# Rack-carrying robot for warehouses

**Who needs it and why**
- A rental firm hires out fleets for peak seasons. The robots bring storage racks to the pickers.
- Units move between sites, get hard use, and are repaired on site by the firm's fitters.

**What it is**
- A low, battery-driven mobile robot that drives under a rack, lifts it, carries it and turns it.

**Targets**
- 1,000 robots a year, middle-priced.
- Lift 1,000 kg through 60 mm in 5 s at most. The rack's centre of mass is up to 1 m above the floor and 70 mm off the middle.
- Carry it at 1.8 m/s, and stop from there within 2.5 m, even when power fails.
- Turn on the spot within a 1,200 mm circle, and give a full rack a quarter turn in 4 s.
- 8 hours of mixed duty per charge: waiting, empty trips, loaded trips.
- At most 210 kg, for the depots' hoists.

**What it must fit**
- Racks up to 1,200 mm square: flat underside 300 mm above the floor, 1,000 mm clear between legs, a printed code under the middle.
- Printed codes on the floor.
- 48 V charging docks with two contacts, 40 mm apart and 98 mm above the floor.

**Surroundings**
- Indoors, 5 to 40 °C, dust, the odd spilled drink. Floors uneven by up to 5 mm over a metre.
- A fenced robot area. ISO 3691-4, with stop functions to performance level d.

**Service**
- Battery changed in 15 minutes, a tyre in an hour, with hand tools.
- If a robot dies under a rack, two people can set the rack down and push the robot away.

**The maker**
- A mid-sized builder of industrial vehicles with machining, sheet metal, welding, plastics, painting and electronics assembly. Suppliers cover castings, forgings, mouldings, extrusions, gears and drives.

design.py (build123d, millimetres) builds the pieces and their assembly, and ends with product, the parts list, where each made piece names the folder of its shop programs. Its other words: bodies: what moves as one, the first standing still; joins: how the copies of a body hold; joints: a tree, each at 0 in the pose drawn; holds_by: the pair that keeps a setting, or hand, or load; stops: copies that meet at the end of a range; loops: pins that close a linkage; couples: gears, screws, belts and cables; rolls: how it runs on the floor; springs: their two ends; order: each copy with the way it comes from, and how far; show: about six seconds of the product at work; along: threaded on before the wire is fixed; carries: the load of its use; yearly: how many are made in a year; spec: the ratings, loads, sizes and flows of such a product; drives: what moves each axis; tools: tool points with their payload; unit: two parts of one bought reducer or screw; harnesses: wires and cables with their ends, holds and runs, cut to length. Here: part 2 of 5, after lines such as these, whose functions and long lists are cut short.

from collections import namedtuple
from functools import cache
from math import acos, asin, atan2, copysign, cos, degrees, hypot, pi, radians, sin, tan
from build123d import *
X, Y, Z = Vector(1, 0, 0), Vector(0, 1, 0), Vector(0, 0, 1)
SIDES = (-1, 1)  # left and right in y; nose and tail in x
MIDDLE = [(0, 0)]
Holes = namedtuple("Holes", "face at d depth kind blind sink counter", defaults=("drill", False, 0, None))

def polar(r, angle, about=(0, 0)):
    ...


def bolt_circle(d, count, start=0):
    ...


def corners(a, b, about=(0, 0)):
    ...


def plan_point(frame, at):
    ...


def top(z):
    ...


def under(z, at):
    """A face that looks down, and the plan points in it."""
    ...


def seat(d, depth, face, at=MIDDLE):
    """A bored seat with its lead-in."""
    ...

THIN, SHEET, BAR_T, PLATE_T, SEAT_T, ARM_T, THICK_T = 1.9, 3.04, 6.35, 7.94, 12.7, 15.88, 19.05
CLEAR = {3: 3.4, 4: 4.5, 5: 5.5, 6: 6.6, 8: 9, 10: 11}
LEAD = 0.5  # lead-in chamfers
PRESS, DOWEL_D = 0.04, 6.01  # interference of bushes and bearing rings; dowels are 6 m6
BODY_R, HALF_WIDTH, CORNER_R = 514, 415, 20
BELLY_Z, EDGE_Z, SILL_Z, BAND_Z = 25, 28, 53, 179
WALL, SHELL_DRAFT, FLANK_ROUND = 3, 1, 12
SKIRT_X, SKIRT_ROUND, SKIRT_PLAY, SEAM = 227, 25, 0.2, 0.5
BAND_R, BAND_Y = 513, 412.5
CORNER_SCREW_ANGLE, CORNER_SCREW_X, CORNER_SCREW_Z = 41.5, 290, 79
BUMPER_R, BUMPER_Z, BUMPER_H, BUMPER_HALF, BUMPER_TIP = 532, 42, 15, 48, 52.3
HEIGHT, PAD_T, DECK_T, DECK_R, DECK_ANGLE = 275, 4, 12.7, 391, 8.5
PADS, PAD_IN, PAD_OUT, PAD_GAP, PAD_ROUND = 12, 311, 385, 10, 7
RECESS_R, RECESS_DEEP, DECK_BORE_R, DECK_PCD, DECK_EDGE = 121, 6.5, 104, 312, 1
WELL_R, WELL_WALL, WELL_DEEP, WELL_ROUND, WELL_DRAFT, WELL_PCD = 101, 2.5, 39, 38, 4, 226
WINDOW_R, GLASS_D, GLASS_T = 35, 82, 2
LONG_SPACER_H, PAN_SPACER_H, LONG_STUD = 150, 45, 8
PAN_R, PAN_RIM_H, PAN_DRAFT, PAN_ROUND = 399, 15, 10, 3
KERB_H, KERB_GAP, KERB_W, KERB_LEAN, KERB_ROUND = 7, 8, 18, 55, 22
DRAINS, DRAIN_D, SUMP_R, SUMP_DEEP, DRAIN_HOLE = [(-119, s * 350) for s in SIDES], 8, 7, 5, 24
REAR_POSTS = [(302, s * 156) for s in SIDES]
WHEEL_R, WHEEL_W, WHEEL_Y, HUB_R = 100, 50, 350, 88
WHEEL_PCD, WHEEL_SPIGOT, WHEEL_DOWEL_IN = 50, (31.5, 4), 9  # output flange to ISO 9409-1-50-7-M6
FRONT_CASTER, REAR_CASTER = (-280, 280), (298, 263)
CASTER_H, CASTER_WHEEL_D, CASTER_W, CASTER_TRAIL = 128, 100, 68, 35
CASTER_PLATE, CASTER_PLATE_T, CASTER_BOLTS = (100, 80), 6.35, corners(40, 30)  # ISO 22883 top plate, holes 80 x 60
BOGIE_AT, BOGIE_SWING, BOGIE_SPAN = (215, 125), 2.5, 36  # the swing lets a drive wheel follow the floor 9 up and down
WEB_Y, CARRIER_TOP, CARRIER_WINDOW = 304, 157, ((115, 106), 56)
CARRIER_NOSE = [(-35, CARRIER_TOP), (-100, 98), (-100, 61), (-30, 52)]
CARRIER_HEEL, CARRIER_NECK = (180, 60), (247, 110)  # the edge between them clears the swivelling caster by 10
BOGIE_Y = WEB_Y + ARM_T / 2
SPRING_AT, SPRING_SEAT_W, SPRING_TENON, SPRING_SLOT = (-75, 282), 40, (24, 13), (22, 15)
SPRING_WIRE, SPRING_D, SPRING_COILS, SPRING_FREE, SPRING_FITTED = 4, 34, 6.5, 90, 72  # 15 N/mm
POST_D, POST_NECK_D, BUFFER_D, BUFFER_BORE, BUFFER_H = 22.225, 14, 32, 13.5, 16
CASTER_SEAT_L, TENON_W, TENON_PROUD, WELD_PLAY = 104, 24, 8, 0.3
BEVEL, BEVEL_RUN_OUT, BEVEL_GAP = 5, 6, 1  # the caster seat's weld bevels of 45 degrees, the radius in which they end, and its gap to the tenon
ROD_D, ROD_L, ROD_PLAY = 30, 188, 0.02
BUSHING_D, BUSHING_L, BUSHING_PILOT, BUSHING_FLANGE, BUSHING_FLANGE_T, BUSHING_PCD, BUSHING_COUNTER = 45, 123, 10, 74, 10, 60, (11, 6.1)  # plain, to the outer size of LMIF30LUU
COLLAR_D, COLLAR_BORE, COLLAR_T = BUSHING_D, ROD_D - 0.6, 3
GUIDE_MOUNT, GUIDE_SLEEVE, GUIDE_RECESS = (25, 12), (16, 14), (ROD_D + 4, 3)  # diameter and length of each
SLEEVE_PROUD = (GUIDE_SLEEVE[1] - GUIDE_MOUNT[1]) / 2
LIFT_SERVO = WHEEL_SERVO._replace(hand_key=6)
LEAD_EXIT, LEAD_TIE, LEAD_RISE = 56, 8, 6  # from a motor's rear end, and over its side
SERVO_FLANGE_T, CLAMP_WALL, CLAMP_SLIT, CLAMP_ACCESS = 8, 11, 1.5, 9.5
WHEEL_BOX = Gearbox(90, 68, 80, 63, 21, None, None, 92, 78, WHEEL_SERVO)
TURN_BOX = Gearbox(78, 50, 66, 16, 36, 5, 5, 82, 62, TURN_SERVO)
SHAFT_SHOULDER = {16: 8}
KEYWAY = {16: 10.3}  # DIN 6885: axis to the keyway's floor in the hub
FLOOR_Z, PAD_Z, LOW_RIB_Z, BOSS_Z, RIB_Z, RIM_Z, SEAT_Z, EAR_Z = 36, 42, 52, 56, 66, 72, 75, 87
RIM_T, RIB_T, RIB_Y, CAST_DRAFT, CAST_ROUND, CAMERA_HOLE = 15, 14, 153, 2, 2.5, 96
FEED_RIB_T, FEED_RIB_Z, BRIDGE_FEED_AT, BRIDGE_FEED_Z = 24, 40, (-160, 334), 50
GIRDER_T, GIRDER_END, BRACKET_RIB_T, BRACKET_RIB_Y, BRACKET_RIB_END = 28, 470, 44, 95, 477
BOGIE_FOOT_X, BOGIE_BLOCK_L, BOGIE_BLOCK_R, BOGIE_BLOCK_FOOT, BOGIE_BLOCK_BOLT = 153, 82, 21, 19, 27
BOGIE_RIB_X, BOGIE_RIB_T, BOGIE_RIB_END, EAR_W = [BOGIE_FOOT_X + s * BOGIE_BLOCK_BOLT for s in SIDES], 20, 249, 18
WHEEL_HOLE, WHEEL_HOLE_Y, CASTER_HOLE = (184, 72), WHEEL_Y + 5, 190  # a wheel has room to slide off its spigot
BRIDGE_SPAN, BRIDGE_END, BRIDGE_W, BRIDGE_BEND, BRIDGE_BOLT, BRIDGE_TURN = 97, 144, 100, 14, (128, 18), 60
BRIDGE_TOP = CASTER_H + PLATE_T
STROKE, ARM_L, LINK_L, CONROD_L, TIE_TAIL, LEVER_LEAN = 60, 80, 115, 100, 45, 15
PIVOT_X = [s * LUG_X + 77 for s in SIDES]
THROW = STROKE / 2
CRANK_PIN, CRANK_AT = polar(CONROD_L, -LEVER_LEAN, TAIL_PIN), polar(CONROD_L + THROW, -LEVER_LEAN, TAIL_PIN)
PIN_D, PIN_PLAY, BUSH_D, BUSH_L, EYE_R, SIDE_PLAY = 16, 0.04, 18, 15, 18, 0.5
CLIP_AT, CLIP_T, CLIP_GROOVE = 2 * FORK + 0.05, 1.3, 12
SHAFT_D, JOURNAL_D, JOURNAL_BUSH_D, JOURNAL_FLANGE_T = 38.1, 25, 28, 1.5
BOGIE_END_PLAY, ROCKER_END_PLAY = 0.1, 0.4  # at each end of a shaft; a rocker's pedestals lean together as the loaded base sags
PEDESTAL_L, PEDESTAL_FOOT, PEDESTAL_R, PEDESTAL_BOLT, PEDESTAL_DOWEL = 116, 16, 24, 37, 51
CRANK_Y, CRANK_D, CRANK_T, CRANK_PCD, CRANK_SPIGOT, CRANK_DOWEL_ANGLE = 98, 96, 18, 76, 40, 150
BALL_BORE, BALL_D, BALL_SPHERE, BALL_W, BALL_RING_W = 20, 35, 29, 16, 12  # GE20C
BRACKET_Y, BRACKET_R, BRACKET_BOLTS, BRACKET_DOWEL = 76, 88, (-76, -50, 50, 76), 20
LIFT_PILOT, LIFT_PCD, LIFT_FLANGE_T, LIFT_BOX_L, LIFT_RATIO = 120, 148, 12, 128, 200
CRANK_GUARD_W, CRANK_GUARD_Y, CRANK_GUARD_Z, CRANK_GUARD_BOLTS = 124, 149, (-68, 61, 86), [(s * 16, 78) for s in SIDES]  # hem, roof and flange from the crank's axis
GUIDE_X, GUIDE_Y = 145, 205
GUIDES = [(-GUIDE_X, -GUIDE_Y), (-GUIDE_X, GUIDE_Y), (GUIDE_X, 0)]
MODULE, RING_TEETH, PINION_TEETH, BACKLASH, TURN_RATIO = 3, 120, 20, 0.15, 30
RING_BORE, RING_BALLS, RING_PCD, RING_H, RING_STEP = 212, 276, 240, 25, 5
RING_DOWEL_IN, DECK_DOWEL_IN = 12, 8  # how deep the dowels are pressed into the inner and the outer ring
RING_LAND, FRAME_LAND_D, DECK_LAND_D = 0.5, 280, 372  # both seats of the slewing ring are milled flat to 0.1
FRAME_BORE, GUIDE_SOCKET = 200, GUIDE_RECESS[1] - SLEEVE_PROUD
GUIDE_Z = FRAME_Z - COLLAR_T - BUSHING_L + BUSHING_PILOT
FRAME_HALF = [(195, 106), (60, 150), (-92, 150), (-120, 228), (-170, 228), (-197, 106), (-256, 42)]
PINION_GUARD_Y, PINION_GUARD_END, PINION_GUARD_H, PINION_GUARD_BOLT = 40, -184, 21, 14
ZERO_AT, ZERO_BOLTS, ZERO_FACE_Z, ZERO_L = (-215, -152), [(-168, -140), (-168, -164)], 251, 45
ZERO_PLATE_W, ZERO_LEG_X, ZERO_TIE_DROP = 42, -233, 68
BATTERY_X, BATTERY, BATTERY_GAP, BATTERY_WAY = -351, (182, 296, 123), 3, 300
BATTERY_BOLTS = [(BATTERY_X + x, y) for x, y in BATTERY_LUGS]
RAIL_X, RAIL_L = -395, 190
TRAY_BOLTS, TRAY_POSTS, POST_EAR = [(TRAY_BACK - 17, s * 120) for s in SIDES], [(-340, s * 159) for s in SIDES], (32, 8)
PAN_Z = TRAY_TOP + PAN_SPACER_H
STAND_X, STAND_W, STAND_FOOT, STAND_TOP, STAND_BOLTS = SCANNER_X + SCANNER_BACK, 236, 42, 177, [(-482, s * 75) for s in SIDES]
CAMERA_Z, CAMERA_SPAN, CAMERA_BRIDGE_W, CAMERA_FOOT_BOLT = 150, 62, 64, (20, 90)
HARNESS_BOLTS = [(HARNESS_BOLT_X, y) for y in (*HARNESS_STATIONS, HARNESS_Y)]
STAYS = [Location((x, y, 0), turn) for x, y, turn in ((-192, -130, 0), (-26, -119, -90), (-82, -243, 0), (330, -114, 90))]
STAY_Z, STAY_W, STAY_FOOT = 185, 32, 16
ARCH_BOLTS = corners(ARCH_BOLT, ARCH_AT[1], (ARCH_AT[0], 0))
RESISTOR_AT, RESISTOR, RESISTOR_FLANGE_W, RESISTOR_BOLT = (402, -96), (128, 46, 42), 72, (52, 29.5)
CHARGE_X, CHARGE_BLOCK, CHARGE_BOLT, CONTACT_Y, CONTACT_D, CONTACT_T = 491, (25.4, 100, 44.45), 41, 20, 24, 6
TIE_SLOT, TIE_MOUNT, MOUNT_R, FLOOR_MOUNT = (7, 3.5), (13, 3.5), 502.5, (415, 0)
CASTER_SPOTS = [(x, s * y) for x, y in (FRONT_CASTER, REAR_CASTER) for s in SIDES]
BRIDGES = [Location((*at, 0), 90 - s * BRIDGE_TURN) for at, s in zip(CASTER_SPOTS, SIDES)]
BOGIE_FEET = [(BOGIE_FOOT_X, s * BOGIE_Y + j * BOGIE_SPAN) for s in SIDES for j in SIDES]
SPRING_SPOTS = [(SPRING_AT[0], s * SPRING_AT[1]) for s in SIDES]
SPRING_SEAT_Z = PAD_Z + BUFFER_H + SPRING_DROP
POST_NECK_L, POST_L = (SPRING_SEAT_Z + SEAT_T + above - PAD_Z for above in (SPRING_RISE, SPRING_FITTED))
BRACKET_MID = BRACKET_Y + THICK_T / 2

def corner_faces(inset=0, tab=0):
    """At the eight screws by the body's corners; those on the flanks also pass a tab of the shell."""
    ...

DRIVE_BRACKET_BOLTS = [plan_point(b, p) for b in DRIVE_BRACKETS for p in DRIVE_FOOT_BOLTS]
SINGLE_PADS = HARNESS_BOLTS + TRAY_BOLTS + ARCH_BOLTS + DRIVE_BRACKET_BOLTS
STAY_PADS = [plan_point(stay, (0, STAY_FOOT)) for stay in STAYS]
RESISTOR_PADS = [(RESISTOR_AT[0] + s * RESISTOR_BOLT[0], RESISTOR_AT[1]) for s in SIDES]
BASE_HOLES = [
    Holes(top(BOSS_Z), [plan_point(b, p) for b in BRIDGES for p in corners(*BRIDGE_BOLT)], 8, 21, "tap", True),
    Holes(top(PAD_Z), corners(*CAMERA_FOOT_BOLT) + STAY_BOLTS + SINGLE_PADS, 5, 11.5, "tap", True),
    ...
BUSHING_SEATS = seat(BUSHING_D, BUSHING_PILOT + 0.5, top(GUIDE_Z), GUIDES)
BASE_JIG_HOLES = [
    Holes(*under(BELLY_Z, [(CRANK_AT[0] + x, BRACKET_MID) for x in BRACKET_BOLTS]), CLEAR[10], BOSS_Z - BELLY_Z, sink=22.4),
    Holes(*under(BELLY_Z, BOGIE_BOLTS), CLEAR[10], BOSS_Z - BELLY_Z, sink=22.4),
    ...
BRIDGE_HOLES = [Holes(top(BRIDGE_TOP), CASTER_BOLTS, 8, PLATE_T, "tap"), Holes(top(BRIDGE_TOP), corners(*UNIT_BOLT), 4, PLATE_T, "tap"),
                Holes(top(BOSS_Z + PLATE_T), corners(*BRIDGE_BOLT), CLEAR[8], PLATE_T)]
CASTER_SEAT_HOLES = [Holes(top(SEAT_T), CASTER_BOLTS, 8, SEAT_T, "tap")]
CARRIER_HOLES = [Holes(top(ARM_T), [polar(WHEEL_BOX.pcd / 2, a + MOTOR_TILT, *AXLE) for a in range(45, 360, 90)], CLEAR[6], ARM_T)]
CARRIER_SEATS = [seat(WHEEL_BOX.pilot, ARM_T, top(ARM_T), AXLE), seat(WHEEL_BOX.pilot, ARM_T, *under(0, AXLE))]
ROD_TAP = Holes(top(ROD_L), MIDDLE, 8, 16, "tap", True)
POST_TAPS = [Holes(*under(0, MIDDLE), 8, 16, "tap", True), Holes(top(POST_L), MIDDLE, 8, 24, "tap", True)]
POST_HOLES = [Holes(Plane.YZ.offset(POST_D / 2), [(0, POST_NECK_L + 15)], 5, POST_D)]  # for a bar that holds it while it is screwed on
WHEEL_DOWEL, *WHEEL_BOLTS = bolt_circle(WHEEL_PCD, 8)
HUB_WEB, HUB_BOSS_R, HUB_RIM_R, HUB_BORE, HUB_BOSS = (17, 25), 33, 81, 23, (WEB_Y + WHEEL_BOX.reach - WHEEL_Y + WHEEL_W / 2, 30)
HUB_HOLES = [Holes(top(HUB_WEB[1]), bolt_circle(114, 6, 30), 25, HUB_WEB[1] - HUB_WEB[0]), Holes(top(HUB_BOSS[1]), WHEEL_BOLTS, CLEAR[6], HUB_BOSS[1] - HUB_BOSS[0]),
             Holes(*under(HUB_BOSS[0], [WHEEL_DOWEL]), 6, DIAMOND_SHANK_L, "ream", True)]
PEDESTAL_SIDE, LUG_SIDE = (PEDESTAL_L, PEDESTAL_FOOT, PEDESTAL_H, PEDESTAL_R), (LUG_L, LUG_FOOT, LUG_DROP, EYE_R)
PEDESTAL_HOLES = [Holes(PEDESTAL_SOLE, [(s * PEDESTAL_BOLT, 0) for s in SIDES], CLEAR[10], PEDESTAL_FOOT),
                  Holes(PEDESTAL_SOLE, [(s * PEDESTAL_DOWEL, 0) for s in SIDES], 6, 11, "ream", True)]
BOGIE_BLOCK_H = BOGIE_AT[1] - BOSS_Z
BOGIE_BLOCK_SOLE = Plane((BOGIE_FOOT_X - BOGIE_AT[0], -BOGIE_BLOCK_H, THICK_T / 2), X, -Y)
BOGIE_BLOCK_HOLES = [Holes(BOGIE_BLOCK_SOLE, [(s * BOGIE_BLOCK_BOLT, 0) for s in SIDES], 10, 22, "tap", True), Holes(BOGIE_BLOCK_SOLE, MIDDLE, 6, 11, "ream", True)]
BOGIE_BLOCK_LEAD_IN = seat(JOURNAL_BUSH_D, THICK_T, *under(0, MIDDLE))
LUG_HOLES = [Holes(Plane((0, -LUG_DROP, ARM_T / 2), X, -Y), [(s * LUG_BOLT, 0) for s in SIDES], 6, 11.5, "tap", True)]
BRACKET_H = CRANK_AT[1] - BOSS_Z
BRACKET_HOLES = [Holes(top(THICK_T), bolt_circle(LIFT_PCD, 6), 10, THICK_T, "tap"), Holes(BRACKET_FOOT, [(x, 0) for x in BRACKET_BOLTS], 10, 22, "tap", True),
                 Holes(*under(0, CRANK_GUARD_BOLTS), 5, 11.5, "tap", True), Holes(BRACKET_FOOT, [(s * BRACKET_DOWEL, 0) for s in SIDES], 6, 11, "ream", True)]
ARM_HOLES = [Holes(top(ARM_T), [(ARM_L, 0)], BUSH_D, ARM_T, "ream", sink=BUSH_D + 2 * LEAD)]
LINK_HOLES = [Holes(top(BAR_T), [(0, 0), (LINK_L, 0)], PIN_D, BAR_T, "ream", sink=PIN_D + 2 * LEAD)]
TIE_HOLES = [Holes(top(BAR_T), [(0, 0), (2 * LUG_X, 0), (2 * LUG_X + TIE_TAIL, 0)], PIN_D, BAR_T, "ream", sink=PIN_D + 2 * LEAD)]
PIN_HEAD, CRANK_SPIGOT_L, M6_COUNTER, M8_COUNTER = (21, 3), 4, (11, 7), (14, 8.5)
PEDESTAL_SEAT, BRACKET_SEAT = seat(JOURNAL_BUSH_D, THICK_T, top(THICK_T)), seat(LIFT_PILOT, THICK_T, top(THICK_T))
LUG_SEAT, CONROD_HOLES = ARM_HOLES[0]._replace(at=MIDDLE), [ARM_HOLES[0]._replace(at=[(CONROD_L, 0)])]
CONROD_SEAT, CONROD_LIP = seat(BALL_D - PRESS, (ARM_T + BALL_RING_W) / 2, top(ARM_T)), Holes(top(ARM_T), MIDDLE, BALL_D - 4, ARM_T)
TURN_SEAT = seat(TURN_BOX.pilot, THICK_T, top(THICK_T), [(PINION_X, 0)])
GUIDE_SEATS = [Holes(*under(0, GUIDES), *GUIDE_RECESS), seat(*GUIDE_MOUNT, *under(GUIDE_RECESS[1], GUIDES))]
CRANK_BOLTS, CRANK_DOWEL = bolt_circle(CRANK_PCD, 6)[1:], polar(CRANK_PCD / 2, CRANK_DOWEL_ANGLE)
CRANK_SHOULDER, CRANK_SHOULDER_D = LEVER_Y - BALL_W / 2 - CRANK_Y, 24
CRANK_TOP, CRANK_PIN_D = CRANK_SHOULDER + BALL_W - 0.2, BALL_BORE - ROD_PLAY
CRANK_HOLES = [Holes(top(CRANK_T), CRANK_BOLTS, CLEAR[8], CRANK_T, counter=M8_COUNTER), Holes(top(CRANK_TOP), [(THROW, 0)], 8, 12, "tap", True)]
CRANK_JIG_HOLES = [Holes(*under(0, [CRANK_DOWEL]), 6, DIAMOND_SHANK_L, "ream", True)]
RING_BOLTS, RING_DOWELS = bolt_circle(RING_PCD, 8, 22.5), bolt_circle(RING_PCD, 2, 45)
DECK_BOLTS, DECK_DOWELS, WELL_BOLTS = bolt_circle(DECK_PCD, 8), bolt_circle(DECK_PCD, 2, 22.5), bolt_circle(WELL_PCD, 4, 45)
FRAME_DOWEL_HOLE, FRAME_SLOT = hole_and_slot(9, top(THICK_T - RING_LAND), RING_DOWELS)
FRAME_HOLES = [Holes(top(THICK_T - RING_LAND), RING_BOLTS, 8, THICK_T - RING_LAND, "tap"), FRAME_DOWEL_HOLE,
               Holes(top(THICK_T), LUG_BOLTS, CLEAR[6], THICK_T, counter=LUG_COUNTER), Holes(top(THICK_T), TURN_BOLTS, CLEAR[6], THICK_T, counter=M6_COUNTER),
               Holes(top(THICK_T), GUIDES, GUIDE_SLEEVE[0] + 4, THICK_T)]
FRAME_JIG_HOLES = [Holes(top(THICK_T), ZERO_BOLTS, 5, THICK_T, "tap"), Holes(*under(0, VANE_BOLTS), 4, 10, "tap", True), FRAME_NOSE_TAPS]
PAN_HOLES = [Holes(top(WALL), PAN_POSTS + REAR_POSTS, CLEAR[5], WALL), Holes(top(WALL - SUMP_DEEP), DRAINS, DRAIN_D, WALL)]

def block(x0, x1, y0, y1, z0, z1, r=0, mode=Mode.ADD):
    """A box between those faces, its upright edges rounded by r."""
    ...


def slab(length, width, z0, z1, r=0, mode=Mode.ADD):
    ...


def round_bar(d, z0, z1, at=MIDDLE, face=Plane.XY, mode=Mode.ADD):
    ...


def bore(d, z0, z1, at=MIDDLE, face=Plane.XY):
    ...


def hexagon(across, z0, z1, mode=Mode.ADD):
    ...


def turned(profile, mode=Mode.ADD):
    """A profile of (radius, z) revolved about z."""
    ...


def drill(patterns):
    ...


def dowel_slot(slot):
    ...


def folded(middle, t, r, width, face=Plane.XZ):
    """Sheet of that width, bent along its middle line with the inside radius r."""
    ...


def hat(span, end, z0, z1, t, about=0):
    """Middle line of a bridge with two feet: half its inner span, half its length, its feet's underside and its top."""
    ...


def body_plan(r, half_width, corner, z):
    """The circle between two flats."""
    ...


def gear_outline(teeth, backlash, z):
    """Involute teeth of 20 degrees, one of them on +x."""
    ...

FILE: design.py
def make_pad():
    with BuildPart() as part:
        with BuildSketch() as plan:
            apex = (PAD_GAP / 2 / sin(pi / PADS), 0)
            Polygon(apex, *(polar(BODY_R, s * 180 / PADS, apex) for s in SIDES), align=None)
            Circle(PAD_OUT, mode=Mode.INTERSECT)
            Circle(PAD_IN, mode=Mode.SUBTRACT)
            fillet([v for v in plan.vertices() if abs(v.Y) > 1], PAD_ROUND)
        extrude(amount=PAD_T)
    return part.part


def well_bowl(grow, z):
    """Half the section of the bowl's hollow up to z; grown by the wall, of its outside."""
    floor_z, lean = WELL_WALL - WELL_DEEP - grow, tan(radians(WELL_DRAFT))
    with BuildSketch(Plane.XZ) as half:
        Polygon((0, floor_z), *((WELL_R + grow + (h - WELL_WALL) * lean, h) for h in (floor_z, z)), (0, z), align=None)
        fillet(half.vertices().group_by(Axis.Y)[0].sort_by(Axis.X)[-1], WELL_ROUND + grow)
    return half.sketch


def make_camera_well():
    """z = 0 is the underside of its flange. A rim under the floor centres the window."""
    with BuildPart() as part:
        round_bar(2 * RECESS_R - 1, 0, WELL_WALL)
        revolve(well_bowl(WELL_WALL, WELL_WALL), Axis.Z)
        revolve(well_bowl(0, WELL_WALL), Axis.Z, mode=Mode.SUBTRACT)
        fillet(part.edges().group_by(Axis.Z)[-1].sort_by(SortBy.LENGTH)[0], 2)
        fillet(part.edges().filter_by(GeomType.CIRCLE).filter_by_position(Axis.Z, -0.01, 0.01).sort_by(SortBy.RADIUS)[0], 1.2)
        round_bar(GLASS_D + 4, -WELL_DEEP - GLASS_T, -WELL_DEEP)
        bore(GLASS_D + 1, -WELL_DEEP - GLASS_T, -WELL_DEEP)
        bore(2 * WINDOW_R, -WELL_DEEP, 0)
        bore(CLEAR[3], 0, WELL_WALL, WELL_BOLTS)
    return part.part


def make_window():
    with BuildPart() as part:
        round_bar(GLASS_D, -GLASS_T, 0)
    return part.part


def pan_opening():
    """What rises through the pan, with a gap round it: lift frame, slewing ring, pinion guard and sensor plate."""
    with BuildSketch() as plan:
        Polygon(*FRAME_HALF, *((x, -y) for x, y in reversed(FRAME_HALF)), align=None)
        Circle(MODULE * (RING_TEETH / 2 + 1))
        nose, ear = FRAME_HALF[-1], FRAME_HALF[-3]
        Polygon(nose, (nose[0] - 8, PINION_GUARD_BOLT + 10), (nose[0] - 8, -nose[1]), (ZERO_LEG_X - SHEET, ZERO_AT[1] - ZERO_PLATE_W / 2), (ear[0], -ear[1]), (0, 0), align=None)
        offset(amount=KERB_GAP, kind=Kind.INTERSECTION)
        fillet(plan.vertices(), KERB_ROUND)
    return plan.sketch


@cache
def pan_hollow(grow, z):
    """The pan's trough up to z, between rim and kerb and with two sumps; grown by the wall, its underside."""
    floor_z, shift = WALL - grow, lambda lean: grow * tan(radians(45 - lean / 2))
    level = lambda part, h: part.edges().filter_by_position(Axis.Z, h - 0.01, h + 0.01)
    with BuildPart() as hollow:
        with BuildSketch(top(floor_z)):
            Circle(PAN_R + shift(PAN_DRAFT))
        extrude(amount=z - floor_z, taper=-PAN_DRAFT)
        with BuildSketch(top(floor_z)):
            offset(pan_opening(), KERB_W - shift(KERB_LEAN), mode=Mode.ADD)
        extrude(amount=KERB_H, taper=KERB_LEAN, mode=Mode.SUBTRACT)
        with Locations(*((*at, floor_z - SUMP_DEEP / 2) for at in DRAINS)):
            Cone(SUMP_R + shift(KERB_LEAN), SUMP_R + shift(KERB_LEAN) + SUMP_DEEP * tan(radians(KERB_LEAN)), SUMP_DEEP)
        mouth = lambda e: e.geom_type == GeomType.CIRCLE and e.is_closed and e.radius < PAN_R / 2
        fillet(level(hollow, floor_z + KERB_H) + level(hollow, floor_z).filter_by(mouth), PAN_ROUND + WALL - grow)
        fillet(level(hollow, floor_z - SUMP_DEEP) + level(hollow, floor_z).filter_by(mouth, reverse=True), PAN_ROUND + grow)
    return hollow.part


def make_pan():
    """Shuts the body under the deck against hands, and leads what spills through the gap to two drains over holes in the base. z = 0 is its underside."""
    with BuildPart() as part:
        add(pan_hollow(WALL, WALL + PAN_RIM_H))
        add(pan_hollow(0, WALL + PAN_RIM_H), mode=Mode.SUBTRACT)
        extrude(pan_opening(), PAN_RIM_H, Z, mode=Mode.SUBTRACT)
        drill(PAN_HOLES)
    return part.part


# ---- Base and casters


def base_pads():
    """Machined faces: height, centre, length, width and direction of each, with round ends."""
    return [*((BOSS_Z, plan_point(b, (s * BRIDGE_BOLT[0], 0)), 62, 26, b.orientation.Z + 90) for b in BRIDGES for s in SIDES),
            *((SILL_Z, (RAIL_X, y), RAIL_L, 22, 0) for _, y in BATTERY_BOLTS),
            *((SILL_Z, (STAND_X - 24, y), 54, 22, 0) for _, y in STAND_BOLTS),
            *((PAN_Z - LONG_SPACER_H, p, 14, 14, 0) for p in REAR_POSTS),
            *((PAD_Z, p, RESISTOR_FLANGE_W, 14, 90) for p in RESISTOR_PADS),
            *((PAD_Z, (0, s * CAMERA_FOOT_BOLT[1]), 2 * CAMERA_FOOT_BOLT[0] + 18, 18, 0) for s in SIDES),
            *((PAD_Z, p, 18, 18, 0) for p in SINGLE_PADS + TRAY_POSTS),
            *((PAD_Z, p, STAY_W + 2, 18, stay.orientation.Z) for p, stay in zip(STAY_PADS, STAYS)),
            (PAD_Z, FLOOR_MOUNT, 20, 20, 0),
            *((BOSS_Z, p, BOGIE_BLOCK_L + 2, 22, 0) for p in BOGIE_FEET),
            *((PAD_Z, p, BUFFER_D + 2, BUFFER_D + 2, 0) for p in SPRING_SPOTS),
            (BOSS_Z, (CRANK_AT[0], BRACKET_MID), 186, 26, 0),
            *((SEAT_Z, (x, s * RIB_Y), PEDESTAL_L + 10, 22, 0) for x in PIVOT_X for s in SIDES),
            (SEAT_Z, (CHARGE_X, 0), 2 * CHARGE_BOLT + 20, 20, 90),
            *((GUIDE_Z, g, BUSHING_FLANGE + 2, BUSHING_FLANGE + 2, 0) for g in GUIDES)]


def flank_ribs(x, end, t):
    """A rib from each girder outward."""
    with BuildSketch() as plan:
        for s in SIDES:
            SlotCenterPoint((x, s * (RIB_Y + end) / 2), (x, s * end), t)
    return plan.sketch


def base_ribs():
    """Plans and heights of the two girders under the lift, of the ribs across them, and of the low ribs that run out to the flanks and the tail."""
    rear = PIVOT_X[1]
    with BuildSketch(top(FLOOR_Z)) as girders:
        for s in SIDES:
            SlotCenterPoint(((GIRDER_END - rear) / 2, s * RIB_Y), (GIRDER_END, s * RIB_Y), GIRDER_T)
    with BuildSketch(top(FLOOR_Z)) as high:
        with Locations(*((s * x, 0) for x in PIVOT_X for s in SIDES)):
            SlotCenterToCenter(2 * RIB_Y, RIB_T, 90)
        for x in BOGIE_RIB_X:
            add(flank_ribs(x, BOGIE_RIB_END, BOGIE_RIB_T))
        with Locations(*((-GUIDE_X, s * (RIB_Y + GIRDER_T / 2 + CAST_ROUND)) for s in SIDES)):  # webs between the girders and the front guides' bosses
            SlotOverall(BUSHING_D, RIB_T)
    with BuildSketch(top(FLOOR_Z)) as low:
        add(flank_ribs(-GUIDE_X, HALF_WIDTH - RIM_T, RIB_T))
        for x in BOGIE_RIB_X:
            add(flank_ribs(x, BOGIE_Y + BOGIE_SPAN, BOGIE_RIB_T - 1))
        SlotCenterPoint(((rear + BRACKET_RIB_END) / 2, BRACKET_RIB_Y), (BRACKET_RIB_END, BRACKET_RIB_Y), BRACKET_RIB_T)
    return (girders.sketch, RIM_Z), (high.sketch, RIB_Z), (low.sketch, LOW_RIB_Z)


def feed_rib(pad, x=None, y=None, z=FEED_RIB_Z):
    """A flat rib from a pad, straight into the wall at that x or y."""
    start, wall = Vector(pad), Vector(x or pad[0], y or pad[1])
    end = wall - (wall - start).normalized() * FEED_RIB_T / 4
    with BuildSketch(top(FLOOR_Z)) as plan:
        SlotCenterPoint((start + end) / 2, end, FEED_RIB_T)
    return on_floor(plan.sketch, z)


def feed_ribs():
    """Each low pad stands on a flat rib, through which a girder, rib, rail or the rim feeds it as the casting freezes.
    Higher ones join the caster bridges' rear pads to the rim."""
    camera_pads = [(STAY_PADS[1][0], s * CAMERA_FOOT_BOLT[1]) for s in SIDES]
    rim_y = HALF_WIDTH - RIM_T
    return [*(feed_rib(p, y=copysign(RIB_Y, p[1])) for p in (*SPRING_SPOTS, *camera_pads, *RESISTOR_PADS, STAY_PADS[0], STAY_PADS[-1])),
            *(feed_rib(p, y=BRACKET_RIB_Y) for p in (HARNESS_BOLTS[0], FLOOR_MOUNT)),
            *(feed_rib(p, y=copysign(rim_y, p[1])) for p in DRIVE_BRACKET_BOLTS),
            *(feed_rib(p, y=rail_y) for p, (_, rail_y) in zip(TRAY_POSTS, BATTERY_BOLTS)),
            *(feed_rib(p, x=-PIVOT_X[1]) for p in TRAY_BOLTS),
            *(feed_rib(p, x=BOGIE_RIB_X[0] if p[0] > 0 else -GUIDE_X) for p in ARCH_BOLTS),
            *(feed_rib((BRIDGE_FEED_AT[0], s * BRIDGE_FEED_AT[1]), y=s * rim_y, z=BRIDGE_FEED_Z) for s in SIDES)]


def on_floor(plan, z):
    """A drafted rib or boss, with a fillet at its root."""
    with BuildSketch(top(FLOOR_Z)) as margin:
        add(plan)
        offset(amount=CAST_ROUND + 1)
    with BuildPart() as raised:
        extrude(plan, z - FLOOR_Z, taper=CAST_DRAFT)
        extrude(margin.sketch, -1)
        fillet([e for f in raised.faces() if f.center().Z > FLOOR_Z + 1 for e in f.edges() if e.center().Z < FLOOR_Z + 0.1], CAST_ROUND)
    return raised.part


def cast_boss(z, at, length, width, angle):
    foot = 2 * (z - FLOOR_Z) * tan(radians(CAST_DRAFT))
    with BuildSketch(top(FLOOR_Z)) as plan:
        with Locations(at):
            SlotOverall(length + foot, width + foot, angle) if length > width else Circle((width + foot) / 2)
    return on_floor(plan.sketch, z)


def base_casting(stock):
    """The base with that much stock on its machined faces. It parts at the lower corner of its edge."""
    spread = tan(radians(CAST_DRAFT))
    with BuildPart() as part:
        grown = stock and stock + (RIM_Z - EDGE_Z) * spread
        outline = body_plan(BODY_R + grown, HALF_WIDTH + grown, CORNER_R + grown, EDGE_Z)
        extrude(outline, RIM_Z - EDGE_Z, taper=CAST_DRAFT if stock else 0)
        extrude(body_plan(BODY_R - 6, HALF_WIDTH - 6, CORNER_R, EDGE_Z), BELLY_Z - EDGE_Z, taper=45)
        extrude(body_plan(BODY_R - RIM_T, HALF_WIDTH - RIM_T, CORNER_R, RIM_Z), FLOOR_Z - RIM_Z, taper=CAST_DRAFT, mode=Mode.SUBTRACT)
        fillet(part.edges().filter_by_position(Axis.Z, FLOOR_Z - 0.1, FLOOR_Z + 0.1), CAST_ROUND + 1)
        with BuildSketch(top(SILL_Z + stock)):  # the battery's way out
            with Locations((-BODY_R, 0)):
                Rectangle(RAIL_L, BATTERY_WAY - 2 * stock)
        extrude(amount=RIM_Z - SILL_Z, taper=-CAST_DRAFT if stock else 0, mode=Mode.SUBTRACT)
        add([on_floor(*ribs) for ribs in base_ribs()])
        add(feed_ribs())
        add([cast_boss(z + stock, *plan) for z, *plan in base_pads()])
        with BuildSketch(top(RIM_Z)):  # ears for the screws by the corners
            with Locations(*(Location((*tuple(f.origin)[:2], 0), degrees(atan2(f.z_dir.Y, f.z_dir.X))) for f in corner_faces(2 * WALL))):
                RectangleRounded(RIM_T - WALL, EAR_W, CAST_ROUND)
        extrude(amount=EAR_Z - RIM_Z, taper=CAST_DRAFT)
        with BuildSketch(top(EDGE_Z), mode=Mode.PRIVATE) as openings:
            Circle(CAMERA_HOLE / 2)
            with Locations(*CASTER_SPOTS):
                Circle(CASTER_HOLE / 2)
            with Locations(*((0, s * WHEEL_HOLE_Y) for s in SIDES)):
                RectangleRounded(*WHEEL_HOLE, 8)
            with Locations(*DRAINS):
                Circle(DRAIN_HOLE / 2)
            with Locations(*GUIDES):
                Circle(ROD_D / 2 + 2.5)
        add([extrude(openings.sketch, z - EDGE_Z, taper=-CAST_DRAFT, mode=Mode.PRIVATE) for z in (BELLY_Z, GUIDE_Z + stock)], mode=Mode.SUBTRACT)
    return part.part


def rim_plan():
    """The rim behind the bands, with a land behind each skirt."""
    land = HALF_WIDTH - WALL - SKIRT_PLAY - (RIM_Z - SILL_Z) * tan(radians(SHELL_DRAFT))
    with BuildSketch(top(SILL_Z)) as plan:
        add(body_plan(BAND_R - WALL, BAND_Y - WALL, CORNER_R - WALL, 0))
        half = [(SKIRT_X - 2, BAND_Y - WALL), (SKIRT_X - 22, land), (22 - SKIRT_X, land), (2 - SKIRT_X, BAND_Y - WALL)]
        Polygon(*half, *((-x, -y) for x, y in half), align=None)
        fillet([v for v in plan.vertices() if abs(v.X) < SKIRT_X], 30)
    return plan.sketch


def make_base():
    with BuildPart() as part:
        add(base_casting(0))
        with BuildSketch(top(SILL_Z)):
            Circle(BUMPER_R)
            add(Pos(0, 0, -SILL_Z) * rim_plan(), mode=Mode.SUBTRACT)
        extrude(amount=EAR_Z - SILL_Z, mode=Mode.SUBTRACT)
        with BuildSketch(top(RIM_Z)):  # room for the shell's tabs
            with Locations(*corners(CORNER_SCREW_X, BAND_Y)):
                Rectangle(2 * EAR_W, 4 * WALL)
        extrude(amount=EAR_Z - RIM_Z, mode=Mode.SUBTRACT)
        drill([BUSHING_SEATS])
        drill(BASE_HOLES + BASE_JIG_HOLES)
    return part.part


def make_caster_bridge():
    with BuildPart() as part:
        folded(hat(BRIDGE_SPAN, BRIDGE_END, BOSS_Z, BRIDGE_TOP, PLATE_T), PLATE_T, BRIDGE_BEND, BRIDGE_W)
        chamfer([e for e in part.edges().filter_by(Axis.Z) if abs(e.center().X) > BRIDGE_END - 1], 20)
        drill(BRIDGE_HOLES)
    return part.part


CASTER_RACE_Z, CASTER_AXLE = CASTER_H - 14, Plane((CASTER_TRAIL, 0, CASTER_WHEEL_D / 2), X, Y)


def make_caster_plate():
    with BuildPart() as part:
        slab(*CASTER_PLATE, CASTER_H - CASTER_PLATE_T, CASTER_H, 8)
        round_bar(72, CASTER_RACE_Z, CASTER_H)
        turned([(0, CASTER_H), (8, CASTER_H), (8, CASTER_RACE_Z - 3), (14, CASTER_RACE_Z - 3), (14, CASTER_RACE_Z - 6), (0, CASTER_RACE_Z - 6)])
        bore(CLEAR[8], 0, CASTER_H, CASTER_BOLTS)
    return part.part

def make_caster_fork():
    with BuildPart() as part:
        round_bar(76, CASTER_RACE_Z - 9, CASTER_RACE_Z)
        with BuildSketch(Plane.XZ):
            Polygon((-30, CASTER_RACE_Z - 9), (CASTER_TRAIL - 11, 39), (CASTER_TRAIL + 15, 52), (34, CASTER_RACE_Z - 9), align=None)
        extrude(amount=7, both=True)
        round_bar(34, -9, 9, face=CASTER_AXLE)
        bore(17, -9, 9, face=CASTER_AXLE)
        add(make_caster_plate(), mode=Mode.SUBTRACT)
    return part.part


def make_caster_wheels():
    r, w = CASTER_WHEEL_D / 2, CASTER_W / 2
    half = [(8.5, 9), (r - 2, 9), (r, 11), (r, w - 2), (r - 2, w), (r - 12, w), (r - 14, w - 5), (14, w - 5), (14, w - 1), (0, w - 1)]
    with BuildPart() as part:
        turned([(q, -z) for q, z in reversed(half)] + half)
    return part.part


# ---- Servo motors and gearboxes. A motor's shaft points to +z from its flange face; its leads leave on +x, backward.


def rotor_profile(servo, gap):
    rear, core, journal = 30 - servo.length, servo.side / 4 + gap, servo.shaft / 2 + 0.5
    tail = -servo.length if servo.hand_key else rear
    return [(0, tail), (6, tail), (6, rear + 12), (core, rear + 12), (core, -18), (journal, -18), (journal, 3)]


def lead_exit(servo, k):
    """Where the power (-1), encoder (0) and brake (1) leads leave a motor."""
    return servo.side / 2 + LEAD_RISE, 13 * k, LEAD_EXIT - servo.length


def servo_case(servo):
    bolts = bolt_circle(servo.pcd, 4, 45)
    with BuildPart() as part:
        with BuildSketch():
            RectangleRounded(servo.side, servo.side, 5)
            with Locations(*corners(servo.side / 2, servo.side / 2)):
                RectangleRounded(*[servo.side - 2 * bolts[0][0] + 13] * 2, 6, mode=Mode.SUBTRACT)
        extrude(amount=26 - servo.length)
        slab(servo.side, servo.side, -SERVO_FLANGE_T, 0, 5)
        round_bar(servo.side - 10, -servo.length, 0)  # encoder cover
        turned([(0, 0), (servo.pilot / 2, 0), (servo.pilot / 2, 3 - LEAD), (servo.pilot / 2 - LEAD, 3), (0, 3)])
        for x, y, z in (lead_exit(servo, k) for k in (-1, 0, 1)):
            block(x - 7, x + 6, y - 6, y + 6, z, z + 28, 2)
        x, z = servo.side / 2, LEAD_TIE - servo.length
        block(x - 7, x + 0.5, -2.5, 2.5, z - 5, z + 5)  # lug for a cable tie
        block(x - 4, x - 1.5, -2.5, 2.5, z - 2.5, z + 2.5, mode=Mode.SUBTRACT)
        bore(CLEAR[servo.screw], -SERVO_FLANGE_T, 0, bolts)
        turned([*rotor_profile(servo, 0.5), (0, 3)], Mode.SUBTRACT)
    return part.part


def servo_rotor(servo):
    r = servo.shaft / 2
    with BuildPart() as part:
        turned([*rotor_profile(servo, 0), (r, 3), (r, servo.reach - LEAD), (r - LEAD, servo.reach), (0, servo.reach)])
        if servo.hand_key:
            hexagon(servo.hand_key, -servo.length, 10 - servo.length, Mode.SUBTRACT)
    return part.part


def clamp_face(servo):
    """Where the screw of a gearbox's clamping hub bears."""
    return Plane((servo.shaft / 2 + 5, 4, 14), X, Y)


def clamp_tap(servo):
    return Holes(clamp_face(servo).offset(-4 - CLAMP_SLIT / 2), MIDDLE, 5, 10, "tap")


def input_hub(servo, length):
    """A gearbox's slit clamping hub and input pinion shaft, in its motor's frame."""
    with BuildPart() as part:
        round_bar(servo.shaft + 2 * CLAMP_WALL, 6, servo.reach + 5)
        round_bar(12, servo.reach, length)
        bore(servo.shaft, 0, servo.reach + 1)
        block(0, servo.side, -CLAMP_SLIT / 2, CLAMP_SLIT / 2, 0, servo.reach, mode=Mode.SUBTRACT)
        bore(CLAMP_ACCESS, 0, servo.side, face=clamp_face(servo))
        drill([Holes(clamp_face(servo), MIDDLE, CLEAR[5], 4), clamp_tap(servo)])
    return part.part


def motor_face(box):
    return Plane((box.adapter, 0, -box.knee), Y, -X)


def motor_taps(servo, face):
    return Holes(Plane(face.origin, face.x_dir, -face.z_dir), bolt_circle(servo.pcd, 4, 45), servo.screw, 15, "tap")


def motor_socket(servo, face, length):
    bore(servo.pilot, 0, 6, face=face)
    bore(servo.shaft + 2 * CLAMP_WALL + 3, 0, servo.reach + 5, face=face)
    bore(12, 0, length, face=face)
    bore(CLAMP_ACCESS, 0, servo.side, face=Plane(face.location * clamp_face(servo).location))
    drill([motor_taps(servo, face)])


def flange_taps(box):
    return Holes(top(0), bolt_circle(box.pcd, 4, 45), 6, 16, "tap")


def shaft_tap(box):
    return Holes(top(box.reach), MIDDLE, box.end_screw, 2.5 * box.end_screw, "tap")


def output_profile(box):
    """Planet carrier with a keyed shaft, or with an output flange; z = 0 is the gearbox's mounting face."""
    r = box.shaft / 2
    carrier, journal = (box.pilot / 2 - 3, r + 6.5) if box.key else (r + 3, r)
    shoulder = [(q, SHAFT_SHOULDER[box.shaft]) for q in (journal, r)] if box.key else []
    return [(0, -box.knee - 6), (6, -box.knee - 6), (6, -44), (carrier, -44), (carrier, -26), (journal, -26), *shoulder, (r, box.reach - LEAD), (r - LEAD, box.reach), (0, box.reach)]


def make_turn_output():
    shoulder_z = SHAFT_SHOULDER[TURN_BOX.shaft]
    with BuildPart() as part:
        turned(output_profile(TURN_BOX))
        with BuildSketch(Plane.YZ):
            with Locations((0, (shoulder_z + TURN_BOX.reach) / 2)):
                SlotOverall(TURN_BOX.reach - shoulder_z - 4, TURN_BOX.key, 90)
        extrude(amount=KEYWAY[TURN_BOX.shaft] - 0.3)
        drill([shaft_tap(TURN_BOX)])
    return part.part


WHEEL_TAPS = Holes(top(WHEEL_BOX.reach), WHEEL_BOLTS, 6, 12, "tap")


def make_wheel_output():
    with BuildPart() as part:
        turned(output_profile(WHEEL_BOX))
        drill([WHEEL_TAPS, seat(WHEEL_SPIGOT[0], 6, WHEEL_TAPS.face), Holes(WHEEL_TAPS.face, [WHEEL_DOWEL], 6, WHEEL_DOWEL_IN)])
    return part.part


def angle_gearbox(box):
    side = box.servo.side
    with BuildPart() as part:
        round_bar(box.d, side / 2 - box.knee, 0)
        turned([(0, 0), (box.pilot / 2, 0), (box.pilot / 2, 5 - LEAD), (box.pilot / 2 - LEAD, 5), (0, 5)])
        slab(side, side, -box.knee - side / 2, side / 2 - box.knee)
        chamfer(part.edges().filter_by(Axis.Y).group_by(Axis.Z)[0].sort_by(Axis.X)[0], side * 0.4)
        round_bar(side - 6, 0, box.adapter - side / 2, face=motor_face(box))
        with BuildSketch(motor_face(box)):
            RectangleRounded(side, side, 5)
        extrude(amount=18)
        turned(output_profile(box), Mode.SUBTRACT)
        motor_socket(box.servo, motor_face(box), box.adapter - 7)
        drill([flange_taps(box)])
    return part.part


LIFT_MOTOR_FACE, LIFT_INPUT_L, LIFT_OUTPUT_Z = top(-LIFT_BOX_L), 80, CRANK_Y - BRACKET_Y
LIFT_OUTPUT_TAPS = Holes(top(LIFT_OUTPUT_Z), CRANK_BOLTS, 8, 14, "tap")


def lift_output_profile():
    back, r = LIFT_INPUT_L - 12 - LIFT_BOX_L, CRANK_D / 2
    return [(0, back), (r + 6, back), (r + 6, -16), (r, -16), (r, LIFT_OUTPUT_Z), (0, LIFT_OUTPUT_Z)]


def make_lift_gearbox():
    """z = 0 is its mounting face."""
    with BuildPart() as part:
        turned([(0, 30 - LIFT_BOX_L), (57, 30 - LIFT_BOX_L), (63, 36 - LIFT_BOX_L), (63, -LIFT_FLANGE_T), (85, -LIFT_FLANGE_T), (85, 0),
                (LIFT_PILOT / 2, 0), (LIFT_PILOT / 2, 18), (LIFT_PILOT / 2 - 1, 19), (0, 19)])
        slab(LIFT_SERVO.side, LIFT_SERVO.side, -LIFT_BOX_L, 30 - LIFT_BOX_L, 5)
        bore(CLEAR[10], -LIFT_FLANGE_T, 0, bolt_circle(LIFT_PCD, 6))
        turned(lift_output_profile(), Mode.SUBTRACT)
        motor_socket(LIFT_SERVO, LIFT_MOTOR_FACE, LIFT_INPUT_L)
    return part.part


def make_lift_output():
    with BuildPart() as part:
        turned(lift_output_profile())
        bore(13, -LIFT_BOX_L, LIFT_INPUT_L + 0.5 - LIFT_BOX_L)  # room for the sun pinion
        drill([LIFT_OUTPUT_TAPS, seat(CRANK_SPIGOT, 6, top(LIFT_OUTPUT_Z)), Holes(top(LIFT_OUTPUT_Z), [CRANK_DOWEL], 6, 8)])
    return part.part


# ---- Drive units


def make_carrier():
    """The bogie's beam, seen from the side: gearbox seat, pivot shaft, and mortises for spring seat and caster seat. Both sides take the same plate."""
    end = REAR_CASTER[0] + CASTER_SEAT_L / 2
    with BuildPart() as part:
        with BuildSketch() as web:
            Polygon(*CARRIER_NOSE, CARRIER_HEEL, CARRIER_NECK, (end, CARRIER_NECK[1]), (end, CARRIER_TOP), align=None)
            fillet(web.vertices(), 8)
            with Locations((SPRING_AT[0], SPRING_SEAT_Z + SEAT_T / 2)):
                Rectangle(SPRING_TENON[0] + WELD_PLAY, SEAT_T + WELD_PLAY, mode=Mode.SUBTRACT)
            with Locations(CARRIER_WINDOW[0]):
                Circle(CARRIER_WINDOW[1] / 2, mode=Mode.SUBTRACT)
            with Locations(BOGIE_AT):
                Circle((SHAFT_D + WELD_PLAY) / 2, mode=Mode.SUBTRACT)
            with Locations((REAR_CASTER[0], CASTER_H + SEAT_T / 2)):
                Rectangle(TENON_W + WELD_PLAY, SEAT_T + WELD_PLAY, mode=Mode.SUBTRACT)
        extrude(amount=ARM_T)
        drill(CARRIER_SEATS[:1] + CARRIER_HOLES)
        drill(CARRIER_SEATS[1:])
    return part.part


def make_caster_seat():
    """Its tenon passes the carrier and is MIG-welded all round outside. Its shoulders take a fillet along the top, and in the bevels underneath
    a groove weld, which is dressed flush for the caster's plate. The origin is on the caster's swivel axis."""
    web = WEB_Y - REAR_CASTER[1]
    with BuildPart() as part:
        block(-CASTER_SEAT_L / 2, CASTER_SEAT_L / 2, -web - 2, web, 0, SEAT_T, 3)
        block(-TENON_W / 2, TENON_W / 2, 0, web + ARM_T + TENON_PROUD, 0, SEAT_T, 2)
        with BuildSketch():
            with Locations(*((s * CASTER_SEAT_L / 2, web - BEVEL + BEVEL_RUN_OUT) for s in SIDES)):
                SlotOverall(CASTER_SEAT_L - TENON_W - 2 * BEVEL_GAP, 2 * BEVEL_RUN_OUT)
        extrude(amount=BEVEL, taper=45, mode=Mode.SUBTRACT)
        drill(CASTER_SEAT_HOLES)
    return part.part


def make_bogie_shaft():
    """MIG-welded into the carrier from both sides."""
    return journal_shaft(BOGIE_SPAN, BOGIE_END_PLAY)


def bogie_block_side():
    """The eye, at the origin, leans out behind the foot and over the caster's sweep."""
    front, rear = (BOGIE_BLOCK_SOLE.origin.X + s * BOGIE_BLOCK_L / 2 for s in SIDES)
    toe, heel = (front, BOGIE_BLOCK_FOOT + 12 - BOGIE_BLOCK_H), (rear, BOGIE_BLOCK_FOOT - BOGIE_BLOCK_H)
    a, b = (polar(BOGIE_BLOCK_R, degrees(atan2(y, x) + s * acos(BOGIE_BLOCK_R / hypot(x, y)))) for (x, y), s in zip((toe, heel), SIDES))
    return [a, toe, (front, -BOGIE_BLOCK_H), (rear, -BOGIE_BLOCK_H), heel, b]


def make_bogie_block():
    """Screwed on from under the base. Its bush goes in from either side."""
    side = bogie_block_side()
    with BuildPart() as part:
        with BuildSketch() as outline:
            with BuildLine():
                Polyline(*side)
                ThreePointArc(side[-1], (BOGIE_BLOCK_R, 0), side[0])
            make_face()
            for corners_at, r in ((side[2:4], 1), ((side[1], side[4]), 10)):
                fillet([outline.vertices().sort_by_distance((*p, 0))[0] for p in corners_at], r)
        extrude(amount=THICK_T, dir=Z)
        drill([PEDESTAL_SEAT, *BOGIE_BLOCK_HOLES])
        drill([BOGIE_BLOCK_LEAD_IN])
    return part.part


def make_spring_seat():
    """Its tenon is plug-welded in the carrier, and its shoulder MIG-welded above and below. The origin is on the spring's axis."""
    half, web = SPRING_SEAT_W / 2, WEB_Y - SPRING_AT[1]
    with BuildPart() as part:
        block(-half, half, -half, web, 0, SEAT_T, 3)
        block(-SPRING_TENON[0] / 2, SPRING_TENON[0] / 2, 0, web + SPRING_TENON[1], 0, SEAT_T, 2)
        with BuildSketch():
            SlotOverall(*SPRING_SLOT)
        extrude(amount=SEAT_T, mode=Mode.SUBTRACT)
    return part.part


def post_profile():
    neck, r = POST_NECK_D / 2, POST_D / 2
    return [(neck - LEAD, 0), (neck, LEAD), (neck, POST_NECK_L), (r, POST_NECK_L), (r, POST_L - 1), (r - 1, POST_L)]


def make_spring_post():
    """Guides the spring, which its top screw draws down. Its neck passes spring seat and buffer; its shoulder is the bogie's upper stop."""
    with BuildPart() as part:
        turned([(0, 0), *post_profile(), (0, POST_L)])
        drill(POST_TAPS + POST_HOLES)
    return part.part


def make_spring():
    return ring(SPRING_D, SPRING_D - 2 * SPRING_WIRE, SPRING_FITTED)


def ring(outside, inside, length):
    with BuildPart() as part:
        round_bar(outside, 0, length)
        bore(inside, 0, length)
    return part.part


def keyway(box, z0, z1):
    block(0, KEYWAY[box.shaft], -box.key / 2, box.key / 2, z0, z1, mode=Mode.SUBTRACT)


def spigot_profile():
    r, end = WHEEL_SPIGOT[0] / 2 - 0.02, HUB_BOSS[0] - WHEEL_SPIGOT[1]
    return [(r - LEAD, end), (r, end + LEAD), (r, HUB_BOSS[0])]


def hub_casting(stock):
    """The hub with that much stock on its turned faces; it parts in the middle of its web."""
    lean, middle = tan(radians(3)), sum(HUB_WEB) / 2
    dish = lambda web, boss, rim: [(0, boss), (HUB_BOSS_R - abs(boss - web) * lean, boss), (HUB_BOSS_R, web), (HUB_RIM_R, web),
                                   (HUB_RIM_R + abs(rim - web) * lean, rim), (HUB_R + stock, rim)]
    with BuildPart() as part:
        with BuildSketch(Plane.XZ) as half:
            Polygon(*dish(HUB_WEB[0], HUB_BOSS[0] - stock, -stock), *[(HUB_R + 1.6 * stock, middle)] * bool(stock),
                    *dish(HUB_WEB[1], HUB_BOSS[1] + stock, WHEEL_W + stock)[::-1], align=None)
            fillet([v for v in half.vertices() if round(v.Y, 3) in HUB_WEB], 3)
        revolve(axis=Axis.Z)
        spigot = [(r + stock, z - stock) for r, z in spigot_profile()[::2 if stock else 1]]
        turned([(0, spigot[0][1]), *spigot, (0, HUB_BOSS[0])])
    return part.part


def make_wheel_hub():
    """Screwed to the gearbox's flange from outside. With the shell off, it slides off its spigot and tilts out over the base's rim."""
    with BuildPart() as part:
        add(hub_casting(0))
        bore(HUB_BORE, -WHEEL_W, WHEEL_W)
        drill(HUB_HOLES)
    return part.part


def make_tyre():
    with BuildPart() as part:
        round_bar(2 * WHEEL_R, 0, WHEEL_W)
        fillet(part.edges().filter_by(GeomType.CIRCLE), 5)
        bore(2 * HUB_R, 0, WHEEL_W)
    return part.part


# ---- Lift


def rod_profile(stock=0):
    r = (ROD_D - ROD_PLAY) / 2
    return [(r - 1, 0), (r + stock, 1 + stock), (r + stock, ROD_L - 1 - stock), (r - 1, ROD_L)]


def make_rod():
    """30 g6, for plain bushings. Its bushing alone aligns it."""
    with BuildPart() as part:
        turned([(0, 0), *rod_profile(), (0, ROD_L)])
        drill([ROD_TAP])
    return part.part


def make_guide_bushing():
    """z = 0 is the underside of its flange; the pilot below it stands in a bored seat."""
    with BuildPart() as part:
        round_bar(BUSHING_FLANGE, 0, BUSHING_FLANGE_T)
        round_bar(BUSHING_D, -BUSHING_PILOT, BUSHING_L - BUSHING_PILOT)
        drill([seat(ROD_D, BUSHING_L, top(BUSHING_L - BUSHING_PILOT))])
        drill([Holes(top(BUSHING_FLANGE_T), bolt_circle(BUSHING_PCD, 4, 45), CLEAR[6], BUSHING_FLANGE_T, counter=BUSHING_COUNTER)])
    return part.part


def make_guide_mount():
    """Rubber bonded between two steel sleeves, drawn as one. It yields where the base sags under a rack, so that the three guides do not bind."""
    with BuildPart() as part:
        round_bar(GUIDE_MOUNT[0] + PRESS, SLEEVE_PROUD, SLEEVE_PROUD + GUIDE_MOUNT[1])
        round_bar(GUIDE_SLEEVE[0], 0, GUIDE_SLEEVE[1])
        bore(CLEAR[8], 0, GUIDE_SLEEVE[1])
    return part.part


def make_stop_collar():
    """Rubber, stretched over its rod: the lift's lower stop, on which rod and frame rest while they are screwed on."""
    return ring(COLLAR_D, COLLAR_BORE, COLLAR_T)


def shaft_end(span, play, stock=0):
    """From one end of a shaft toward its middle. span: from there to a bearing block's middle; play: at its bush's flange; stock: for grinding the journal."""
    end, neck, r = span + THICK_T / 2, span - THICK_T / 2 - JOURNAL_FLANGE_T - play, (JOURNAL_D - PIN_PLAY) / 2
    return [(r - 1, end), (r + stock, end - 1 - stock), (r + stock, neck), (SHAFT_D / 2 - LEAD, neck), (SHAFT_D / 2, neck - LEAD)]


def journal_shaft(span, play):
    half = [(0, shaft_end(span, play)[0][1]), *shaft_end(span, play)]
    with BuildPart() as part:
        turned([(r, -z) for r, z in half] + half[::-1])
    return part.part


def make_rocker_shaft():
    return journal_shaft(RIB_Y, ROCKER_END_PLAY)


def lever_outline(big_r, length):
    """Two round ends joined by their tangents."""
    lean = degrees(acos((big_r - EYE_R) / length))
    with BuildSketch() as plan:
        with BuildLine():
            CenterArc((0, 0), big_r, lean, 360 - 2 * lean)
            CenterArc((length, 0), EYE_R, -lean, 2 * lean)
            for s in SIDES:
                Line(polar(big_r, s * lean), polar(EYE_R, s * lean, (length, 0)))
        make_face()
    return plan.sketch


def make_rocker_arm():
    """Three are MIG-welded to each shaft: two lift, and the third is the lever."""
    with BuildPart() as part:
        extrude(lever_outline(30, ARM_L), ARM_T)
        bore(SHAFT_D + WELD_PLAY, 0, ARM_T)
        drill(ARM_HOLES)
    return part.part


def flat_link(holes):
    length = holes[0].at[-1][0]
    with BuildPart() as part:
        with BuildSketch():
            SlotCenterPoint((length / 2, 0), (length, 0), 2 * EYE_R)
        extrude(amount=BAR_T)
        drill(holes)
    return part.part


def make_link():
    return flat_link(LINK_HOLES)


def make_tie_bar():
    return flat_link(TIE_HOLES)


def pin_profile(stock=0):
    r, end = (PIN_D - PIN_PLAY) / 2, CLIP_AT + CLIP_T + 2.5
    return [(r - 1, end), (r + stock, end - 1 - stock), (r + stock, 0), (PIN_HEAD[0] / 2, 0), (PIN_HEAD[0] / 2, -PIN_HEAD[1])]


def make_pin():
    with BuildPart() as part:
        turned([(0, -PIN_HEAD[1]), *pin_profile()[::-1], (0, pin_profile()[0][1])])
        add(Pos(0, 0, CLIP_AT) * ring(PIN_D, CLIP_GROOVE, CLIP_T + 0.05), mode=Mode.SUBTRACT)
    return part.part


def make_connecting_rod():
    with BuildPart() as part:
        extrude(lever_outline(27, CONROD_L), ARM_T)
        drill([CONROD_LIP, CONROD_SEAT, *CONROD_HOLES])
    return part.part


def make_crank():
    """z = 0 lies on the gearbox's output flange, where its spigot centres it and a diamond pin clocks it."""
    r = CRANK_SPIGOT / 2 - 0.01
    with BuildPart() as part:
        turned([(0, -CRANK_SPIGOT_L), (r - LEAD, -CRANK_SPIGOT_L), (r, LEAD - CRANK_SPIGOT_L), (r, 0), (CRANK_D / 2, 0), (CRANK_D / 2, CRANK_T), (0, CRANK_T)])
        round_bar(CRANK_SHOULDER_D, CRANK_T, CRANK_SHOULDER, [(THROW, 0)])
        round_bar(CRANK_PIN_D, CRANK_T, CRANK_TOP, [(THROW, 0)])
        chamfer(part.edges().sort_by(Axis.Z)[-1], LEAD)
        drill(CRANK_HOLES + CRANK_JIG_HOLES)
    return part.part


def make_ball_inner():
    with BuildPart() as part:
        Sphere(BALL_SPHERE / 2)
        slab(BALL_D, BALL_D, -BALL_W / 2, BALL_W / 2, mode=Mode.INTERSECT)
        bore(BALL_BORE, -BALL_W, BALL_W)
    return part.part


def make_ball_outer():
    with BuildPart() as part:
        round_bar(BALL_D, -BALL_RING_W / 2, BALL_RING_W / 2)
        Sphere(BALL_SPHERE / 2 + 0.02, mode=Mode.SUBTRACT)
    return part.part


def eye_block(length, foot, height, r, root=3.5):
    """Side view of an eye on a foot; the eye's centre is the origin."""
    with BuildSketch() as side:
        with BuildLine():
            half = [(r, 0), (r, foot - height), (length / 2, foot - height), (length / 2, -height)]
            Polyline(*half, *((-x, y) for x, y in reversed(half)))
            CenterArc((0, 0), r, 0, 180)
        make_face()
        fillet([v for v in side.vertices() if abs(abs(v.X) - r) < 0.01 and v.Y < -1], root)
        fillet([v for v in side.vertices() if abs(v.X) > length / 2 - 0.01], 1)
    return side.sketch


def make_pedestal():
    with BuildPart() as part:
        extrude(eye_block(*PEDESTAL_SIDE), THICK_T, Z)
        drill([PEDESTAL_SEAT, *PEDESTAL_HOLES])
    return part.part


def make_lug():
    with BuildPart() as part:
        extrude(eye_block(*LUG_SIDE), ARM_T, Z)
        drill([LUG_SEAT, *LUG_HOLES])
    return part.part


def make_flanged_bush():
    with BuildPart() as part:
        round_bar(35, -JOURNAL_FLANGE_T, 0)
        round_bar(JOURNAL_BUSH_D + PRESS, 0, 15)
        bore(JOURNAL_D, -JOURNAL_FLANGE_T, 15)
    return part.part


def make_gearbox_bracket():
    with BuildPart() as part:
        with BuildSketch() as side:
            with BuildLine():
                Polyline((-BRACKET_R, 0), (-BRACKET_R, -BRACKET_H), (BRACKET_R, -BRACKET_H), (BRACKET_R, 0))
                CenterArc((0, 0), BRACKET_R, 0, 180)
            make_face()
            fillet(side.vertices().group_by(Axis.Y)[0], 1)
        extrude(amount=THICK_T)
        drill([BRACKET_SEAT, *BRACKET_HOLES])
    return part.part


def make_crank_guard():
    """Keeps a hand that reaches under the raised deck off the crank. x = z = 0 is the crank's axis."""
    face = Plane.XZ.offset(-BRACKET_Y - THICK_T)
    (hem, roof, flange), inner, outer = CRANK_GUARD_Z, face.origin.Y + SHEET / 2, CRANK_GUARD_Y + SHEET / 2
    with BuildPart() as part:
        folded([(inner, flange), (inner, roof + SHEET / 2), (outer, roof + SHEET / 2), (outer, hem)], SHEET, SHEET, CRANK_GUARD_W, Plane.YZ)
        ends = part.edges().filter_by(Axis.Y).group_by(Axis.Z)
        fillet(ends[0] + ends[-1], 8)
        back = CRANK_GUARD_W / 2 + 2 * SHEET
        folded([(0, roof + SHEET / 2), (back, roof + SHEET / 2), (back, hem)], SHEET, SHEET, outer - inner - 4 * SHEET, Plane.XZ.offset(-(inner + outer) / 2))
        bore(CLEAR[5], -SHEET, 0, CRANK_GUARD_BOLTS, face)
    return part.part


def make_lift_frame():
    with BuildPart() as part:
        with BuildSketch() as plan:
            Polygon(*FRAME_HALF, *((x, -y) for x, y in reversed(FRAME_HALF)), align=None)
            fillet(plan.vertices(), 15)
            Circle(FRAME_BORE / 2, mode=Mode.SUBTRACT)
        extrude(amount=THICK_T)
        bore(FRAME_LAND_D, THICK_T - RING_LAND, THICK_T)
        drill([TURN_SEAT, *FRAME_HOLES, *FRAME_JIG_HOLES])
        drill(GUIDE_SEATS)
        dowel_slot(FRAME_SLOT)
        chamfer(part.edges(Select.LAST).group_by(Axis.Z)[-1], LEAD)
    return part.part


# ---- Turntable

BALL_ROW_Z, BALL_ROW_D = (RING_H + RING_STEP) / 2, 12
RING_TAPS = Holes(top(RING_H + RING_STEP), DECK_BOLTS, 8, 16, "tap")


def make_ring_inner():
    """With its row of balls, drawn as one band"""
    with BuildPart() as part:
        add(ring(RING_BALLS - 2, RING_BORE, RING_H))
        with Locations((0, 0, BALL_ROW_Z)):
            Torus(RING_BALLS / 2, BALL_ROW_D / 2)
        drill([Holes(top(RING_H), RING_BOLTS, CLEAR[8], RING_H, counter=M8_COUNTER), Holes(*under(0, RING_DOWELS), 6, RING_DOWEL_IN)])
    return part.part


def make_ring_outer():
    with BuildPart() as part:
        extrude(gear_outline(RING_TEETH, BACKLASH / 2, RING_STEP), RING_H, Z)
        bore(RING_BALLS + 2, 0, RING_H + RING_STEP)
        with Locations((0, 0, BALL_ROW_Z)):
            Torus(RING_BALLS / 2, BALL_ROW_D / 2 + 0.05, mode=Mode.SUBTRACT)
        drill([RING_TAPS, Holes(RING_TAPS.face, DECK_DOWELS, 6, DECK_DOWEL_IN)])
    return part.part
